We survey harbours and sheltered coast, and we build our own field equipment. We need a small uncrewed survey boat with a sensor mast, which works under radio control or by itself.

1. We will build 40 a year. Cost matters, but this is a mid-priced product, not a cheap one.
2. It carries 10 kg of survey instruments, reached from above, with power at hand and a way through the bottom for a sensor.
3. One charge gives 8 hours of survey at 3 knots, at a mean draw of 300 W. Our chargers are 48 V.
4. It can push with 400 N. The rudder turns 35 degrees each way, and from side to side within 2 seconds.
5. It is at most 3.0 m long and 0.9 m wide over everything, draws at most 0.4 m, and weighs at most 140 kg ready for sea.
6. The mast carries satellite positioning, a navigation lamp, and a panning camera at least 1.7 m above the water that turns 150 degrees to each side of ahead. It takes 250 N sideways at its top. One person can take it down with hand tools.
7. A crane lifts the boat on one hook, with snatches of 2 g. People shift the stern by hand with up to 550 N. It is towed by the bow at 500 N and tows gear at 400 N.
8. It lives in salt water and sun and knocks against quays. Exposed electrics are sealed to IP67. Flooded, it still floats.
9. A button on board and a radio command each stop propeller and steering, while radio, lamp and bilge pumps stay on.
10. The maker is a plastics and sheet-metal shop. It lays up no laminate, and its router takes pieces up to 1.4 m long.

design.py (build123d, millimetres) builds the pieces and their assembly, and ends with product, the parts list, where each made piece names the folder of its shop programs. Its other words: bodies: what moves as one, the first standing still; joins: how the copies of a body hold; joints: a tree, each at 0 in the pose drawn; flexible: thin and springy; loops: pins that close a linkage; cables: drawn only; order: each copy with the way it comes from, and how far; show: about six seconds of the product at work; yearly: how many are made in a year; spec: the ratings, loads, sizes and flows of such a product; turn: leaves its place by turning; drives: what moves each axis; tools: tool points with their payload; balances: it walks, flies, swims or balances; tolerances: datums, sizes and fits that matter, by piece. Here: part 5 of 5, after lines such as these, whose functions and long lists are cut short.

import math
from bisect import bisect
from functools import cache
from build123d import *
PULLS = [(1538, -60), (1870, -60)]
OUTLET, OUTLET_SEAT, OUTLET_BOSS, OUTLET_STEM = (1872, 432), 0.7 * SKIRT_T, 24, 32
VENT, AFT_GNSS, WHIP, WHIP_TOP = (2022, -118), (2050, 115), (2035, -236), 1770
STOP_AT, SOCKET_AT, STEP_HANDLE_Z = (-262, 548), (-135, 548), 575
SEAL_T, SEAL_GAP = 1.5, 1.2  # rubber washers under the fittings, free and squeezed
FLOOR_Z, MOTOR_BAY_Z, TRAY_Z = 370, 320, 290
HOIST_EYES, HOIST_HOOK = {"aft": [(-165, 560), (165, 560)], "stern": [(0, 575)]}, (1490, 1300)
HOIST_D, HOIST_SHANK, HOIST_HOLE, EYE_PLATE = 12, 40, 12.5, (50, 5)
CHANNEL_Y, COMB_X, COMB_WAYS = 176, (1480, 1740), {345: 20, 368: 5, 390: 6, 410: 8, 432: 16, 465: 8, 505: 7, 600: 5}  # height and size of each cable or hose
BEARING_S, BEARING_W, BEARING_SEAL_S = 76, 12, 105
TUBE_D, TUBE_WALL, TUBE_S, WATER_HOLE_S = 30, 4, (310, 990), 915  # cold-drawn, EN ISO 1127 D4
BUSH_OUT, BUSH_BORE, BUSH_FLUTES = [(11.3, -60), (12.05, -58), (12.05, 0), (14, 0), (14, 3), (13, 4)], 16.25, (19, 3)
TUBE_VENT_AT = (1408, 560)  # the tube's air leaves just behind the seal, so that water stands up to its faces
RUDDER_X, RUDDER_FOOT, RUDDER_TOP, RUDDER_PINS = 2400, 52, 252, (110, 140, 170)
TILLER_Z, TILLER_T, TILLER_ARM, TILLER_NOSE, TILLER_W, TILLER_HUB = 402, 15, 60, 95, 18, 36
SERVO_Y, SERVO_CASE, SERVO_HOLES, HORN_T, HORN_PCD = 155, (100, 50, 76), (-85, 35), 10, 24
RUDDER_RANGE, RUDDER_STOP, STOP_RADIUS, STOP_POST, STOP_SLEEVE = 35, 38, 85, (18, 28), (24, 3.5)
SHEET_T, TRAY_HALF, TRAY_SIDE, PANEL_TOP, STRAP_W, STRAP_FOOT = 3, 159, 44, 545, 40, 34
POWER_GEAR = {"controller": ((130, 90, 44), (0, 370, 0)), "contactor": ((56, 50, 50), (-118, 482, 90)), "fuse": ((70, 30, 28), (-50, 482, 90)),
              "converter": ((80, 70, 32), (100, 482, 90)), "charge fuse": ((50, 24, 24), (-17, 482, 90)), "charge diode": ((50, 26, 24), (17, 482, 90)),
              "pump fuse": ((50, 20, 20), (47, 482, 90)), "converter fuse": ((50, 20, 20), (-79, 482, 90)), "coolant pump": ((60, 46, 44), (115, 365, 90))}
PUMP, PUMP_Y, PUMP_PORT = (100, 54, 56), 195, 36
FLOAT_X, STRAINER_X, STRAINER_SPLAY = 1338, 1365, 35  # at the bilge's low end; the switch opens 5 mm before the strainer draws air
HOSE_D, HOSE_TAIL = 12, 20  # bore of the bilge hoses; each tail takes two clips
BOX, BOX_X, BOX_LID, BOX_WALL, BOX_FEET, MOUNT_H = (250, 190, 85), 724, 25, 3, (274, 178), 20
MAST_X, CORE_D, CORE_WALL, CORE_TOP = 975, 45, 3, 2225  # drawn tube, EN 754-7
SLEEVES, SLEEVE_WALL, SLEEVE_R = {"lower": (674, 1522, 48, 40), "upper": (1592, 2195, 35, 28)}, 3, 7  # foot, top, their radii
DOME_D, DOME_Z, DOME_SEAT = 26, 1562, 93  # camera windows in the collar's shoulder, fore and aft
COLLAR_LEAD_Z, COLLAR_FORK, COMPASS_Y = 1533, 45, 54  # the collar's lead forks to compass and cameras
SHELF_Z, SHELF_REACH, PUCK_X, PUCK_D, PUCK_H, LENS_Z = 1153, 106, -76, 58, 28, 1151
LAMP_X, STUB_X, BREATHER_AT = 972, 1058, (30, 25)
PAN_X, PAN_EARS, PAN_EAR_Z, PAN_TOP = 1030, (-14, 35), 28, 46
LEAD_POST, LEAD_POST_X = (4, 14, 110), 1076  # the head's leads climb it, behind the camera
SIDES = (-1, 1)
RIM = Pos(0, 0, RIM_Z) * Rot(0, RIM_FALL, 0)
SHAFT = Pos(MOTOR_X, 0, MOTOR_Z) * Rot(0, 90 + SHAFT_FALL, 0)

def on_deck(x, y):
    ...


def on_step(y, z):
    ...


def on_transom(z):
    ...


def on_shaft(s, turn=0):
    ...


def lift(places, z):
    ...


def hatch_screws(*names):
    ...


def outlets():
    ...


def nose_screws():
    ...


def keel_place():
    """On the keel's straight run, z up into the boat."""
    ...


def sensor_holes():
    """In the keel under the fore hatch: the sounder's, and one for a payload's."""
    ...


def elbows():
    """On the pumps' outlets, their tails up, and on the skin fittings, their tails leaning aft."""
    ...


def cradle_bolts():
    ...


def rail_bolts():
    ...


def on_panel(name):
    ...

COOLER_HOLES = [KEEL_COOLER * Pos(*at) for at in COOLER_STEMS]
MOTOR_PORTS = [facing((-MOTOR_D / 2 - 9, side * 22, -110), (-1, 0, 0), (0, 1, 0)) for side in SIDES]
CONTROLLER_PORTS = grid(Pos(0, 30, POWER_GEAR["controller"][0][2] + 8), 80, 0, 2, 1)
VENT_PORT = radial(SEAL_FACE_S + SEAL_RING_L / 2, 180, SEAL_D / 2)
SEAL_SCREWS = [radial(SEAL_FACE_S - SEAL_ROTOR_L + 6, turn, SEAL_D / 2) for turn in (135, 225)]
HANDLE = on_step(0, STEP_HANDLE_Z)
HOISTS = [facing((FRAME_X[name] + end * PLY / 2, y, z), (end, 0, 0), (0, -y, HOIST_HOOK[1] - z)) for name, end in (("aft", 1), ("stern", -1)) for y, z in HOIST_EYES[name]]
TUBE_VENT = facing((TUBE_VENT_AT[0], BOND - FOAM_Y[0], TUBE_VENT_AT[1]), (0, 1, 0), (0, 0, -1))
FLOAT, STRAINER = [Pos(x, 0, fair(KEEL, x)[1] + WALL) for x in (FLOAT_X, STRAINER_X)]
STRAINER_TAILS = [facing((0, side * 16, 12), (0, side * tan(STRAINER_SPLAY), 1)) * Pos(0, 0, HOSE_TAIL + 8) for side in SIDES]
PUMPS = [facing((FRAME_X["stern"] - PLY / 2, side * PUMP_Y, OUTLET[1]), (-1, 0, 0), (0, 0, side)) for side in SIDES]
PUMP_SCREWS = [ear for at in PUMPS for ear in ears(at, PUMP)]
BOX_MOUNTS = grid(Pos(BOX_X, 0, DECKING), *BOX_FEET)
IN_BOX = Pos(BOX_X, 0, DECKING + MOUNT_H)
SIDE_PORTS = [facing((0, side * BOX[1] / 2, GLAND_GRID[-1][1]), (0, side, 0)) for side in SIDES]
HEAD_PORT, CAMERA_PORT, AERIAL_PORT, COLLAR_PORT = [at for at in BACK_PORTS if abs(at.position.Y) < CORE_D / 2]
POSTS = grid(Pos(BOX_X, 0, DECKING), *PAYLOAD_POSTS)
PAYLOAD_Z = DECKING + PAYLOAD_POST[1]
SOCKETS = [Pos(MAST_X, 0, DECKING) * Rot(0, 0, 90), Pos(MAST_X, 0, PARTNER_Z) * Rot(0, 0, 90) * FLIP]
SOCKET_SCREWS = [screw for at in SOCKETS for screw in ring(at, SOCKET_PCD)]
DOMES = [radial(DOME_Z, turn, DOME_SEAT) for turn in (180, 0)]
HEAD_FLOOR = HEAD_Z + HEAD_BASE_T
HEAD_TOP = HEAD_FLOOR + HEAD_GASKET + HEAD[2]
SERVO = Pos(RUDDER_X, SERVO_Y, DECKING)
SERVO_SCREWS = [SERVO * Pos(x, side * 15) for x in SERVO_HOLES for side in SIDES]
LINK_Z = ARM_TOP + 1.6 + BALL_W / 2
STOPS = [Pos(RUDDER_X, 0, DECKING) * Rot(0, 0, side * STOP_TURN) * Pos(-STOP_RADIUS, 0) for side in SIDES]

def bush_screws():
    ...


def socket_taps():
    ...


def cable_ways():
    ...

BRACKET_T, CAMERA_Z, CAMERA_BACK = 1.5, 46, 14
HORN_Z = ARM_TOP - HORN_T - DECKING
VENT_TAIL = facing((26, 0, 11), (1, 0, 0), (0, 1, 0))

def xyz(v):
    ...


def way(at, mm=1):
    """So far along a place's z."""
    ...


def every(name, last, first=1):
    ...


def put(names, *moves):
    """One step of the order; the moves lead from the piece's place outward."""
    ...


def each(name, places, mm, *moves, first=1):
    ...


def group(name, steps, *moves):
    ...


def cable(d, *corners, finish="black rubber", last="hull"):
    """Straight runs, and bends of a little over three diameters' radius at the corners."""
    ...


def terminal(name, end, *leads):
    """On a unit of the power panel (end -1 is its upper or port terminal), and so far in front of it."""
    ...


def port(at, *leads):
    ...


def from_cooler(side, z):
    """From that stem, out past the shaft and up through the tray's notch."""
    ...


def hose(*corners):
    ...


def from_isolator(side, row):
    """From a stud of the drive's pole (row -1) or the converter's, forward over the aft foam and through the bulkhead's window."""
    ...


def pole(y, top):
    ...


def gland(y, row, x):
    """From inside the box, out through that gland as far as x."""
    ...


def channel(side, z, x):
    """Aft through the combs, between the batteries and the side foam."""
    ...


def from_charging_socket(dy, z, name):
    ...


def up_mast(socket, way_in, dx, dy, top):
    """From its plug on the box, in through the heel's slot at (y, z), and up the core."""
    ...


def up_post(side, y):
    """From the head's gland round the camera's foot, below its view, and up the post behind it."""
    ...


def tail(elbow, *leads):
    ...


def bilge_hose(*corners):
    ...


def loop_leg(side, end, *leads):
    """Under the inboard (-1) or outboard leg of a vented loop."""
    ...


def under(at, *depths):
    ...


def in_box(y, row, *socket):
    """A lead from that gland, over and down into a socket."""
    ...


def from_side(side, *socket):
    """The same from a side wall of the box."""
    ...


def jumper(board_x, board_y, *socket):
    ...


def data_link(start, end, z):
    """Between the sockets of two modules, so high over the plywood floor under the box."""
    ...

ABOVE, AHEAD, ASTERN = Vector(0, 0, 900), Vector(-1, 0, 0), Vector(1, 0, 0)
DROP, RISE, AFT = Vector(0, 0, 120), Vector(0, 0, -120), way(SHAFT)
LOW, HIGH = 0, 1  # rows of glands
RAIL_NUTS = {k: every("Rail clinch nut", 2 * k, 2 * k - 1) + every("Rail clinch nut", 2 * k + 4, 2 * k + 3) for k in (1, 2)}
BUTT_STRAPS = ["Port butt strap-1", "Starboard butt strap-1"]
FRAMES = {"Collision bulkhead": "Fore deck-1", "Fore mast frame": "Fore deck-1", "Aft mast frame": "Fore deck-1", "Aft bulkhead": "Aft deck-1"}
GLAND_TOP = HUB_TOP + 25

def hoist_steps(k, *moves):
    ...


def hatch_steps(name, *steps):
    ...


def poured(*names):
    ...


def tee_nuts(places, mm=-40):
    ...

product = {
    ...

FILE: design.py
    "joints": [
        {"name": "propeller", "type": "hinge", "on": "hull", "moves": "shaft", "at": xyz(on_shaft(BEARING_S + BEARING_W).position), "axis": list(AFT)},
        {"name": "steering", "type": "hinge", "on": "hull", "moves": "horn", "at": xyz((SERVO * Pos(0, 0, HORN_Z - 12)).position), "axis": [0, 0, 1], "range": [-RUDDER_RANGE, RUDDER_RANGE]},
        # The rod ends are ball joints, and move in one plane
        {"name": "link", "type": "hinge", "on": "horn", "moves": "link", "at": [RUDDER_X - TILLER_ARM, SERVO_Y, LINK_Z], "axis": [0, 0, 1], "range": [-RUDDER_STOP, RUDDER_STOP]},
        {"name": "rudder", "type": "hinge", "on": "hull", "moves": "rudder", "at": [RUDDER_X, 0, FLOOR_Z], "axis": [0, 0, 1], "range": [-RUDDER_STOP, RUDDER_STOP]},
        {"name": "pan", "type": "hinge", "on": "hull", "moves": "camera", "at": [PAN_X, 0, HEAD_FLOOR + PAN_TOP - 10], "axis": [0, 0, 1], "range": [-170, 170]},
        # Stop button, isolator key and the whip's ratchet are set by hand inside their units, and are drawn fixed
    ],
    "loops": [{"between": ["link", "rudder"], "at": [RUDDER_X - TILLER_ARM, 0, LINK_Z], "axis": [0, 0, 1]}],
    "drives": [
        {"joint": "propeller", "by": ["Propulsion motor-1", "Motor rotor-1"], "rated": 10, "peak": 18, "speed": 12000},
        {"joint": "steering", "by": ["Rudder servo-1", "Servo output-1"], "rated": 12, "peak": 18, "speed": 45},
        {"joint": "pan", "by": ["Pan servo-1", "Pan servo output-1"], "rated": 0.5, "peak": 0.8, "speed": 60},
    ],
    "tools": [{"on": "Payload shelf-1", "at": [BOX_X, 0, PAYLOAD_Z + SHEET_T], "payload_kg": 10}],  # instruments under the fore hatch
    "balances": True,  # it floats; ashore it stands in a cradle
    "tolerances": {"together": [["Rudder blade", "Rudder stock"]]},
    # Rails and their loads
    #   48 V 80 A: batteries in parallel, main fuse, the isolator's first pole, contactor, then motor controller (50 A, 100 A peak) and, behind a 2 A fuse, the coolant pump; 16 mm2
    #              The motor's cable is 3 x 10 mm2, with cores for Hall sensors and thermistor. The charging socket lies behind a diode and a 20 A fuse, so its pins are dead
    #   48 V 10 A: from the batteries' side of the main fuse: converter fuse, the isolator's second pole, converter (5.6 A); 2.5 mm2. It stays on when the main fuse opens
    #   24 V 10 A: converter to the distribution board, with a fuse in a holder for each of: rudder servo with its encoder (3 A), each bilge pump (3 A), computer and sounder (2 A),
    #              payload socket (2 A), lamp (1 A), stop loop with contactor and relay coils (1 A), the mast's regulator (1 A)
    #    5 V  3 A: autopilot, radio, aerials and float switch, from a regulator that a diode and capacitor hold up for 40 ms while a fuse clears
    #    5 V  3 A: compass, cameras and pan servo with its encoder, from the mast's own regulator
    #   Stop: deck button and radio relay lie in series with the coils of the contactor (propeller) and of the board's relay (rudder and pan servos), and the autopilot reads them;
    #         the board's watchdog also drops the contactor. Radios, lamp and bilge pumps stay on; the float switch runs the pumps and raises an alarm
    # Plugs on the board: the 24 V branches, the 5 V branches, the stop loop, the contactor's coil and the float switch each have a series of their own
    # Data: radio to autopilot, serial (commands, telemetry, bilge alarm); autopilot to computer, serial (position, survey lines); radio to computer, Ethernet (video, soundings)
    #       The autopilot sets the throttle over CAN, on which the computer listens, and the rudder by pulses through the board
    # Coolant, in a closed ring: keel cooler, pump, controller, motor
    "cables": [
        *[cable(7, *pole(y, z), (1835, -50, z), *terminal("fuse", -1, 50, 0), finish="red plastic") for y, z in ((-129, 560), (25, 572))],
        cable(7, *from_isolator(-1, -1), (1880, 188, 555), (1880, 60, 555), (1846, 15, 457), *terminal("fuse", 1, 43, 0), finish="red plastic"),
        cable(7, *from_isolator(1, -1), (1880, 212, 570), (1880, -118, 570), (1822, -118, 545), *terminal("contactor", -1, 45, 0), finish="red plastic"),
        cable(7, *terminal("contactor", 1, 0, 28), *terminal("controller", -1, 34, 0), finish="red plastic"),
        *[cable(7, *pole(y, 535), (1840, 55, 535), *terminal("controller", 1, 33, 0)) for y in (-25, 129)],
        cable(4, *terminal("fuse", -1, 0, 16), *terminal("converter fuse", -1, 24, 0), finish="red plastic"),
        cable(4, *from_isolator(-1, 1), (1868, -86, 599), *terminal("converter fuse", 1, 36, 0), finish="red plastic"),
        cable(4, *from_isolator(1, 1), *terminal("converter", -1, 24, 0), finish="red plastic"),
        cable(7, *terminal("controller", 1, 0, 28), *terminal("converter", 1, 40, 0)),
        cable(5, *from_charging_socket(-3, 440, "charge diode"), finish="red plastic"), cable(5, *from_charging_socket(3, 425, "controller")),
        cable(5, *terminal("charge diode", -1, 0, 20), *terminal("charge fuse", -1, 20, 0), finish="red plastic"),
        cable(5, *terminal("charge fuse", 1, 0, 24), *terminal("fuse", 1, 20, 0), finish="red plastic"),
        cable(3, *terminal("controller", -1, 0, 16), *terminal("pump fuse", -1, 36, 0), finish="red plastic"),
        cable(3, *terminal("pump fuse", 1, 0, 14), (1883, 75, 428), (1893, 75, 380), (1893, 92, 380), finish="red plastic"),
        cable(4, (1903, 65, 390), (1903, 92, 390)),
        cable(20, (1903, -65, 345), *[(x, -CHANNEL_Y, z) for x, z in ((1903, 345), (1340, 345), (1211, 335))], (1211, -28, 335), finish="orange plastic"),
        in_box(70, HIGH, "board", -42, 39), in_box(70, LOW, "board", 52, -5), in_box(42, LOW, "board", -28, 39), in_box(-42, LOW, "board", -2, 39), in_box(-42, LOW, "board", 11, 39),
        in_box(-70, HIGH, "board", 37, 40), in_box(-70, HIGH, "board", 52, 16), in_box(-70, LOW, "computer", 30, -20), in_box(-42, HIGH, "radio", 0, 8), in_box(42, HIGH, "autopilot", 0, 22),
        in_box(42, LOW, "computer", 30, 22), in_box(14, LOW, "computer", 10, 22), in_box(14, HIGH, "computer", -5, 22), in_box(14, HIGH, "autopilot", 0, 0), in_box(-14, HIGH, "autopilot", 0, -22),
        in_box(-14, LOW, "board", 24, 39), in_box(-14, LOW, "board", 40, -40), in_box(-14, LOW, "computer", 30, 0), in_box(-14, LOW, "radio", -10, 18), in_box(-14, LOW, "autopilot", -12, -12),
        *[in_box(y, row, "board", 29, -40) for y, row in ((-14, LOW), (14, LOW), (14, HIGH))],
        from_side(-1, "board", -3, -40), from_side(1, "board", -15, 39), from_side(1, "computer", 20, 10),
        jumper(-22, -40, "autopilot", 12, 12), jumper(-28, 39, "computer", -20, 22), jumper(-43, -40, "radio", -16, -12), jumper(52, 28, "radio", 16, -12),
        data_link(("radio", -18, 0), ("autopilot", 14, -26), 112), data_link(("autopilot", -15, -26), ("computer", -39, 18), 80), data_link(("radio", -18, -23), ("computer", 10, -23), 100),
        in_box(-70, LOW, "autopilot", 15, -10),
        cable(5, *port(IN_BOX * SIDE_PORTS[0], -9, 55), (1100, -150, 469), (FLOAT_X, -70, 469), *[(FLOAT * Pos(0, y, 16)).position for y in (-50, -18)]),
        cable(7, *gland(70, HIGH, 1060), *channel(1, 505, 1820), (1820, 100, 546), (1909, 100, 546), (1909, 100, 522)),
        cable(6, *gland(-70, LOW, 1060), *channel(-1, 390, 1850), (1850, -110, 390), (1903, -110, 390), (1903, -65, 390)),
        cable(5, *gland(-70, HIGH, 1060), *channel(-1, 368, 1800), (1880, -184, 333), (2040, -184, 333), (2120, -262, 345), (2120, -262, 460), *under(on_step(*STOP_AT), 75, 42 - SEAL_GAP)),
        cable(4, *under(on_step(*STOP_AT), 42 - SEAL_GAP, 62), (2110, -250, 350), (2040, -178, 349), (1850, -178, 349), (1850, -160, 482), (1870, -160, 482), (1900, -160, 482), (1900, -143, 482)),
        cable(7, *gland(70, LOW, 1060), *channel(1, 410, 1780), (1860, CHANNEL_Y, 345), (2200, CHANNEL_Y, 345), (2260, SERVO_Y, 340), (RUDDER_X + SERVO_HOLES[0] + 10, SERVO_Y, 340)),
        cable(5, *gland(-42, LOW, 1060), *channel(-1, 465, 1790), (1850, -PUMP_Y, 465), (1894, -PUMP_Y, 465)),
        cable(5, (1894, -PUMP_Y, 475), (1855, -PUMP_Y, 475), (1855, -PUMP_Y, 590), (1855, PUMP_Y, 590), (1855, PUMP_Y, 475), (1894, PUMP_Y, 475)),
        cable(5, *gland(-42, HIGH, 1060), *channel(-1, 600, 1990), (WHIP[0], WHIP[1], 600), *under(on_deck(*WHIP), 20, -1.7)),
        cable(5, *gland(42, HIGH, 1060), *channel(1, 600, 1900), (AFT_GNSS[0], AFT_GNSS[1], 600), *under(on_deck(*AFT_GNSS), 20, -1.7)),
        cable(5, *gland(42, LOW, 891), (891, 42, 270), *under(sensor_holes()[0], 100, 26)),
        cable(8, *up_mast(HEAD_PORT, (-4, 440), 0, -7, CORE_TOP - 140), (MAST_X, 0, CORE_TOP - 60), (MAST_X, 0, GLAND_TOP)),
        cable(4, *up_mast(AERIAL_PORT, (-3, 456), -5, 0, SHELF_Z + 10), (MAST_X + PUCK_X + PUCK_D / 2, 0, SHELF_Z + 10)),
        cable(4, *up_mast(CAMERA_PORT, (6, 440), 5, 0, LENS_Z), (MAST_X + 54, 0, LENS_Z)),
        cable(4, *up_mast(COLLAR_PORT, (5, 452), 0, 5, COLLAR_LEAD_Z), (MAST_X, COLLAR_FORK, COLLAR_LEAD_Z)),
        cable(3, (MAST_X, COLLAR_FORK, COLLAR_LEAD_Z), (MAST_X, COMPASS_Y + 5, COLLAR_LEAD_Z), (MAST_X, COMPASS_Y + 5, SLEEVES["upper"][0] - 19)),
        *[cable(3, *[(MAST_X + side * x, y, z) for x, y, z in ((0, COLLAR_FORK, COLLAR_LEAD_Z), (0, 62, COLLAR_LEAD_Z), (42, 38, DOME_Z), (42, 0, DOME_Z), (DOME_SEAT - 26, 0, DOME_Z))]) for side in SIDES],
        cable(4, *up_post(1, 4), (LEAD_POST_X - 4.5, 4, HEAD_TOP - 27), *under(Pos(LAMP_X, 0, HEAD_TOP + SEAL_GAP), 28, 12)),
        cable(3, *up_post(-1, -4), (LEAD_POST_X - 4.5, -4, HEAD_TOP - 40), *under(Pos(STUB_X, 0, HEAD_TOP + SEAL_GAP), 20, 12)),
        cable(4, (MAST_X, 0, GLAND_TOP), (MAST_X, 0, GLAND_TOP + 15), (MAST_X, -33, GLAND_TOP + 15), (PAN_X, -33, HEAD_FLOOR + 22), (PAN_X, -10, HEAD_FLOOR + 22)),
        cable(2, *up_post(-1, 0), (LEAD_POST_X - 4.5, 0, HEAD_TOP - 20), (PAN_X, 0, HEAD_TOP - 20), (PAN_X, 0, HEAD_FLOOR + PAN_TOP + CAMERA_Z + 15), last="camera"),
        cable(7, *port(SHAFT * VENT_PORT, 12, 40), (TUBE_VENT_AT[0], 0, TRAY_Z - 8), (TUBE_VENT_AT[0], 0, 480), *port(TUBE_VENT * VENT_TAIL, 30, 0), finish="light grey plastic"),
        hose(*from_cooler(1, 465), (COOLER_HOLES[1].position.X, CHANNEL_Y, 465), (1840, CHANNEL_Y, 465), *terminal("coolant pump", -1, 33, 0)),
        hose(*terminal("coolant pump", 1, 0, 30), *port(on_panel("controller") * CONTROLLER_PORTS[1], 30, 0)),
        hose(*port(on_panel("controller") * CONTROLLER_PORTS[0], 0, 33), (1840, -CHANNEL_Y, 410), (1240, -CHANNEL_Y, 410), *port(SHAFT * MOTOR_PORTS[0], 66, 0)),
        hose(*from_cooler(-1, 455), *port(SHAFT * MOTOR_PORTS[1], 66, 0)),
        *[bilge_hose(*port(STRAINER * STRAINER_TAILS[side > 0], 0, 34), (STRAINER_X, side * 52, OUTLET[1]), (STRAINER_X, side * CHANNEL_Y, OUTLET[1]), (1800, side * CHANNEL_Y, OUTLET[1]),
                     (1850, side * PUMP_Y, OUTLET[1]), *port(at, PUMP[2] + HOSE_TAIL)) for side, at in zip(SIDES, PUMPS)],
        *[bilge_hose(*tail(at, 0), *loop_leg(side, -1, 0)) for side, at in zip(SIDES, elbows())],
        *[bilge_hose(*loop_leg(side, 1, 0, 28), *tail(at, 0)) for side, at in zip(SIDES, elbows()[2:])],
    ],
    "order": [
        put("Hull-1"),
        *group("skeg", [put("Stern tube-1"), put("Skeg web-1", DROP), put("Skeg fin-1", RISE), put("Skeg flange-1", DROP), put("Stern bush-1", AFT * 100), put("Stern bush-2", AFT * -100),
                        *each("Bush screw", [SHAFT * at for at in bush_screws()], 40), *[put(name, (0, 60, 0)) for name in ("Anode-1", "Large lock washer-2", "Anode screw-1")]], AFT * 1000),
        *[put(names, way(keel_place(), 600)) for names in (every("Keel floor", 3), every("Keel sleeve", 6), every("Keel backing plate", 3), every("Large lock washer", 8, 3), every("Keel bolt", 6))],
        *poured("Skeg bedding-1", "Tube sealant-1"),
        *group("stern gland", [put("Seal bellows-1"), put("Bellows clip-1", AFT * -60), put(every("Bellows clip", 3, 2), AFT * 60), put(["Shaft seal-1", "Seal rotor-1"], AFT * -60)], AFT * -64, ABOVE),
        *group("rudder port", [put("Rudder tube-1"), put("Rudder bush-1", RISE), *[put(name, DROP * 2) for name in ("Rudder bush-2", "Rudder seal-1", "Rudder seal-2", "Rudder bedding-1")]], RISE * 2),
        put("Rudder backing ring-1", ABOVE), put("Rudder tube nut-1", ABOVE),
        *[put(name, way(at, 120)) for name, at in zip(("Depth transducer-1", "Sensor port-1"), sensor_holes())], *each("Transducer nut", sensor_holes(), -600),
        *poured("Cooler bedding-1"), put("Keel cooler-1", RISE), put(every("Cooler washer", 3), ABOVE), put(every("Cooler nut", 3), ABOVE),
        put("Skin nut-3", way(on_transom(0), -40), ABOVE), put("Plug seal-1", way(on_transom(0), 60)), put("Drain plug-1", way(on_transom(0), 60)),
        put("Tow bedding-1", way(on_transom(0), 60)), put(["Port tow cheek-1", "Starboard tow cheek-1"], way(on_transom(0), 60)), put("Tow backing plate-1", way(on_transom(0), -40), ABOVE),
        put(every("Tow bracket bolt", 4), way(on_transom(0), 200)), put(every("Tow bracket nut", 4), way(on_transom(0), -40), ABOVE),
        put("Tow sleeve-1", ASTERN * 60), *[put(name, (0, y, 0)) for name, y in (("Tow pin washer-1", 60), ("Tow pin-1", 160), ("Tow pin washer-2", -60), ("Tow pin nut-1", -60))],
        *group("frame", [
            put("Fore mast frame-1"),
            *[step for k, (name, at) in enumerate(zip(("Step plate", "Partner plate"), SOCKETS)) for step in group(name.lower(), [
                put(name + "-1"), *tee_nuts(SOCKET_SCREWS[4 * k:4 * k + 4]), put(f"Mast socket-{k + 1}", way(at, 120)), put(every("Socket screw", 4 * k + 4, 4 * k + 1), way(at, 120))], ASTERN * 200)],
            *group("aft mast frame", [put("Aft mast frame-1"), *hoist_steps(1), *hoist_steps(2)], ASTERN * 100),
            put(every("Stringer", 2), -ABOVE), put("Collision bulkhead-1", ABOVE), put("Stern floor-1", ASTERN * 60),
            *group("aft bulkhead", [put("Aft bulkhead-1"), *tee_nuts(PUMP_SCREWS), put(every("Bilge pump", 2), AHEAD * 100), put(every("Unit screw", 8, 5), AHEAD * 100),
                                    *each("Hose elbow", elbows()[:2], -200), put(every("Vented loop", 2), AHEAD * 100), put(every("Loop screw", 4), AHEAD * 100)], ABOVE),
            put("Seam strap-1", (0, -400, 0)), put("Seam strap-2", (0, 400, 0)),
            *group("fore floor", [put("Fore floor-1"), *tee_nuts(BOX_MOUNTS), put(every("Box mount", 4), DROP),
                                  put(every("Payload post", 4), DROP), put(every("Post washer", 4), RISE), put(every("Post screw", 4), RISE)], ABOVE),
            *group("steering shelf", [put("Steering shelf-1"), *tee_nuts(SERVO_SCREWS + STOPS), *[put(every(name, 2), DROP) for name in ("Stop post", "Stop sleeve", "Stop screw")]], ABOVE),
            *[step for k, nuts in RAIL_NUTS.items() for step in group(f"rail {k}", [put(f"Tray rail-{k}"), put(nuts, RISE)], ABOVE)],
            *each("Rail bolt", rail_bolts(), -60, ABOVE), *each("Rail washer", rail_bolts(), 300), *each("Rail nut", rail_bolts(), 300)], ABOVE),
        *poured("Port stringer bed-1", "Starboard stringer bed-1", *[f"{frame} bed-1" for frame in FRAMES], "Rudder tube sealant-1", "Port foam-1", "Starboard foam-1", "Aft foam-1"),
        put(every("Cable comb", 4), ABOVE), put("Tube vent-1", ABOVE), put(["Float switch-1", "Bilge strainer-1"], ABOVE),
        *group("shaft", [put("Propeller shaft-1"), put("Shaft anode-1", AFT * 100), put("Key-3", way(SHAFT * Rot(0, -90, 0), 40)),
                         *[put(name, AFT * 80) for name in ("Propeller-1", "Large lock washer-1", "Propeller screw-1")]], AFT * 1200),
        # The drive is slid onto the shaft and wedged where the shaft turns freely; its bolts are tightened when the chocks have set
        *group("drive", [
            put("Thrust housing-1"),
            *group("spindle", [put("Thrust spindle-1"), *[put([f"Bearing inner ring-{k}", f"Bearing outer ring-{k}"], AFT * -100) for k in (2, 1)], put("Bearing spacer-1", AFT * -100),
                               put("Key-2", way(SHAFT * Rot(0, -90, 0), 40))], AFT * 150),
            put("Circlip-1", AFT * 100), put("Bearing seal-1", AFT * 100), *[put(name, AFT * -120) for name in ("Coupling hub-2", "Spindle washer-1", "Small lock washer-1", "Spindle screw-1")],
            *group("motor", [put(["Propulsion motor-1", "Motor rotor-1"]), put("Key-1", way(SHAFT * Rot(0, -90, 0), 120)), put("Coupling hub-1", AFT * 80),
                             put("Hub set screw-1", way(SHAFT * Rot(0, -90, 0), 120)), put("Coupling spider-1", AFT * 60)], AFT * -100),
            put("Motor cradle-1", AFT * 200), put(every("Lock washer", 4), AFT * 200), put(every("Motor screw", 4), AFT * 200)], AFT * -31, ABOVE),
        put("Shaft pin-1", way(SHAFT * Rot(0, -90, 0), 40), ABOVE),
        *each("Cradle bolt", cradle_bolts(), -37, ABOVE), *each("Cradle washer", cradle_bolts(), 30, ABOVE), *each("Cradle nut", cradle_bolts(), 30, ABOVE),
        *poured(*every("Chock", 2)),
        # The seal's collar is slid aft until the bellows has its fitted length, and is locked there
        *each("Rotor set screw", [SHAFT * at for at in SEAL_SCREWS], 30, ABOVE),
        *group("rudder", [put("Rudder stock-1"), put("Rudder blade-1", RISE * 2), put(every("Blade pin", 3), (0, 60, 0))], RISE * 4),
        put("Thrust washer-1", ABOVE), put("Tiller-1", ABOVE), put("Tiller pin-1", (0, -50, 0), ABOVE),
        put(["Rudder servo-1", "Servo output-1"], ABOVE), put(every("Unit screw", 4), ABOVE), put("Servo horn-1", ABOVE), put(every("Horn screw", 4), ABOVE), put(every("Link washer", 2), ABOVE),
        *group("link", [put("Link rod-1"), put("Link nut-1", (0, 60, 0)), put("Link nut-2", (0, -60, 0)), put(["Rod end-1", "Rod end ball-1"], (0, -60, 0)), put(["Rod end-2", "Rod end ball-2"], (0, 60, 0))], ABOVE),
        put(every("Lock washer", 6, 5), ABOVE), put(every("Link screw", 2), ABOVE),
        *group("tray", [put("Battery tray-1"), put(every("Clinch nut", 2 * len(POWER_GEAR)), ASTERN * 40), put(every("Battery cushion", 4, 3), ABOVE),
                        put(["Motor controller-1", "Contactor-1", "Main fuse-1", "Converter-1", "Charge fuse-1", "Charge diode-1", "Pump fuse-1", "Converter fuse-1", "Coolant pump-1"], AHEAD * 700),
                        put(every("Panel screw", 2 * len(POWER_GEAR)), AHEAD * 700)], ABOVE),
        put(every("Tray screw", 4), ABOVE), *hoist_steps(3, ABOVE),
        *group("fore deck", [put("Fore deck-1"), put("Breasthook-1", ASTERN * 150, RISE * 2), *[put(name, RISE * 2) for name in (*BUTT_STRAPS, "Deck ring-1", "Mast boot-1", "Upper boot clip-1", "Lower boot clip-1")],
                             *[put(name, AHEAD * 150) for name in ("Eye sleeve-1", "Nose pad-1", "Nose plate-1", "Towing eye-1")], *[put(name, ASTERN * 150, RISE * 2) for name in ("Eye washer-1", "Eye nut-1")],
                             *each("Rivet nut", hatch_screws("fore", "mid"), 40), put(["Fore hatch seal-1", "Mid hatch seal-1"], DROP)], ABOVE),
        *group("aft deck", [
            put("Aft deck-1"), *each("Rivet nut", hatch_screws("aft", "stern"), 40, first=9), put(["Aft hatch seal-1", "Stern hatch seal-1"], DROP * 2),
            put("Handle bedding-1", way(HANDLE, 60)), *group("handle", [put("Lifting handle-1"), put("Handle plate-1", way(HANDLE, -60))], way(HANDLE, 80)),
            *[put(names, way(HANDLE, -60)) for names in ("Handle bedding-2", "Handle plate-2", every("Handle nut", 2))],
            put("Deck vent-1", way(on_deck(*VENT), 80)), *[put(name, way(on_deck(*AFT_GNSS), 80)) for name in ("Aerial bedding-1", "GNSS aerial-1")],
            put(every("Deck aerial screw", 2), way(on_deck(*AFT_GNSS), -250)),
            *[put(names, way(on_deck(*WHIP), 80)) for names in ("Whip bedding-1", ["Whip mount-1", "Whip swivel-1", "Whip foot-1", "Whip ferrule-1", "Whip aerial-1"])],
            put(every("Whip screw", 4), way(on_deck(*WHIP), 30)), *[put(every(name, 4), way(on_deck(*WHIP), -250)) for name in ("Whip washer", "Whip nut")],
            put(every("Panel seal", 2), way(on_step(0, 0), 120)), put(["Emergency stop button-1", "Charging socket-1"], way(on_step(0, 0), 120)), put(every("Panel nut", 2), way(on_step(0, 0), -200)),
            put("Panel seal-3", way(on_step(0, 0), -200)), put("Isolator switch-1", way(on_step(0, 0), -200)), put("Panel nut-3", way(on_step(0, 0), 120))], way(RIM, 900)),
        *poured("Bow foam-1"),
        put("Port fender-1", (0, -400, 0)), put("Starboard fender-1", (0, 400, 0)),
        *each("Nose screw", nose_screws(), 60),
        *each("Outlet seal", outlets(), 100), *each("Bilge outlet", outlets(), 100),
        *[put(name, way(at, -22), AHEAD * 58, way(at, -112), ABOVE) for k, at in enumerate(outlets(), 1) for name in (f"Skin nut-{k}", f"Hose elbow-{k + 2}")],
        put("Battery-1", ABOVE), put("Battery cushion-5", ABOVE), put("Battery-2", ABOVE),
        *[step for k in (1, 2) for step in group(f"strap {k}", [put(f"Battery strap-{k}"), put([f"Battery cushion-{k}", *every("End cushion", 2 * k, 2 * k - 1)], RISE * 2)], ABOVE)],
        put(every("Strap screw", 4), ABOVE),
        *group("electronics", [
            put("Electronics box-1"), put([*every("Cable gland", 8), "Head socket-1", *every("Sensor socket", 2), "Aerial socket-1"], ASTERN * 60),
            put("Cable gland-9", (0, -60, 0)), put("Payload socket-1", (0, 60, 0)), put("Payload cap-1", (0, 60, 0)),
            *group("chassis", [put("Chassis plate-1"), *[put(names, DROP) for names in (["Mission computer-1", "Radio modem-1", "Autopilot-1"], every("Module screw", 6), every("Standoff", 4),
                                                                                    "Distribution board-1", every("Board screw", 4))]], DROP * 2),
            put(every("Chassis screw", 4), DROP * 2), put("Box lid-1", DROP), put(every("Lid screw", 4), DROP)], ABOVE),
        put(every("Box screw", 4), ABOVE),
        *group("mast", [
            put("Mast core-1"), put("Lower mast-1", -ABOVE * 1.5), put("Mast shelf-1", ABOVE * 1.4),
            # Each lead goes in plug first and is drawn down the core; its split bush follows from outside
            *each("Cable bush", cable_ways()[:2], 100), *poured("Shelf bond-1", "Mast plug-1"), put("GNSS aerial-2", AHEAD * 80), put(every("Shelf aerial screw", 2), RISE), put("Stern camera-1", ASTERN * 60),
            *[step for k, at in enumerate(DOMES, 1) for step in group(f"cowl {k}", [put(f"Collar cowl-{k}"), put(f"Collar camera-{k}", way(at, 80)), put(f"Camera dome-{k}", way(at, 80))], way(at, 150))],
            put("Compass-1", RISE), put("Cable bush-3", (0, 30, 0), RISE / 4, (0, 120, 0)), put("Collar dish-1", RISE / 12, (0, -150, 0)), put("Collar dish-2", RISE / 12, (0, 150, 0)),
            put(every("Collar screw", 4), RISE),
            put("Upper mast-1", ABOVE), *group("head base", [put("Head base-1"), put("Cable gland-10", DROP), put("Gland nut-1", RISE)], DROP),
            put("Head hub screw-1", (0, 60, 0)), put("Head hub screw-2", (0, -60, 0)), put("Breather-1", RISE / 3), put("Breather nut-1", DROP),
            put(["Pan servo-1", "Pan servo output-1"], DROP), put(every("Pan servo screw", 2), DROP), put("Camera bracket-1", DROP), put(every("Camera screw", 2), DROP),
            put("Pan camera-1", DROP), put(every("Camera screw", 4, 3), ASTERN * 80), put("Head gasket-1", DROP * 2),
            *group("head cover", [put("Head cover-1"), put(every("Head insert", 4), RISE), put(every("Head seal", 2), DROP), put(["Navigation lamp-1", "Lamp lens-1"], DROP), put("Stub aerial-1", DROP),
                                  put(every("Head nut", 2), RISE * 2)], DROP * 2),
            put(every("Head screw", 4), RISE / 3)], ABOVE),
        # Four thumb screws and four plugs, reached by hand from the hatches on either side, hold and connect the mast; then the boot's lower clip is tightened
        *[put(f"Thumb screw-{2 * j + k}", way(socket * at, 30), way(socket, 60), ASTERN * 160, ABOVE) for j, socket in enumerate(SOCKETS) for k, at in enumerate(socket_taps(), 1)],
        *[put(names, ASTERN * 9, DROP * 1.2, AHEAD * 30, ABOVE) for names in (["Head plug-1", "Sensor plug-1"], ["Aerial plug-1", "Sensor plug-2"])],
        {**put("Payload shelf-1", ABOVE), "turn": {"at": [BOX_X, 0, PAYLOAD_Z], "axis": [0, 0, 1], "angle": 90}},
        *[put(f"Thumb screw-{k}", DROP / 4, (0, -at.position.Y / 2, 0), ABOVE) for k, at in enumerate(POSTS, 5)],
        *hatch_steps("Aft", *[step for name, mm in (("Sealing washer", 40), ("Hatch pull", 40), ("Pull washer", -100), ("Pull nut", -100)) for step in each(name, [on_deck(*at) for at in PULLS], mm)]),
        *hatch_steps("Fore"), *hatch_steps("Mid"), *hatch_steps("Stern"),
        *each("Hatch washer", hatch_screws(), 40), *each("Hatch screw", hatch_screws(), 40),
    ],
    "show": [
        {"move": {"propeller": 720, "pan": 60}, "seconds": 1.5, "steady": True},
        {"move": {"propeller": 1440, "steering": RUDDER_RANGE, "pan": 150}, "seconds": 1.5, "steady": True},
        {"move": {"propeller": 2520, "steering": -RUDDER_RANGE, "pan": -60}, "seconds": 2.5, "steady": True},
        {"move": {"propeller": 3240, "steering": 0, "pan": 0}, "seconds": 1.5, "steady": True},
    ],
    "spec": {
        "grams": 110000,
        "volts": 48, "watts": 300, "run_hours": 8, "ip": 67,
        "flows": [{"of": "water", "bar": 0.03, "in": xyz((on_shaft(WATER_HOLE_S) * Pos(0, (TUBE_D - TUBE_WALL) / 2)).position),
                   "out": xyz((on_shaft(TUBE_S[1]) * Pos(0, (BUSH_BORE + BUSH_FLUTES[0]) / 4)).position)}],  # the sea flushes the aft stern bush
        "loads": [{"joint": "rudder", "newton_metres": 12}, {"joint": "propeller", "newton_metres": 10}, {"on": "Propeller-1", "newtons": 400, "way": xyz(-AFT)},
                  {"on": "Towing eye-1", "newtons": 500, "way": [-1, 0, 0]}, {"on": "Tow sleeve-1", "newtons": 400, "way": [1, 0, 0]},
                  {"on": "Rudder blade-1", "newtons": 280, "way": [0, 1, 0]}, {"on": "Mast core-1", "newtons": 250, "way": [0, 1, 0], "at": [MAST_X, 0, CORE_TOP]},
                  {"on": "Lifting handle-1", "newtons": 550, "way": [0, 0, 1]},
                  # The sling's legs, with the payload aboard and in a snatch of 2 g
                  *[{"on": f"Hoisting eye-{k}", "newtons": pull, "way": xyz((Vector(HOIST_HOOK[0], 0, HOIST_HOOK[1]) - at.position).normalized())}
                    for k, (at, pull) in enumerate(zip(lift(HOISTS, EYE_PLATE[1] + 27.5), (900, 900, 1500)), 1)]],
    },
}
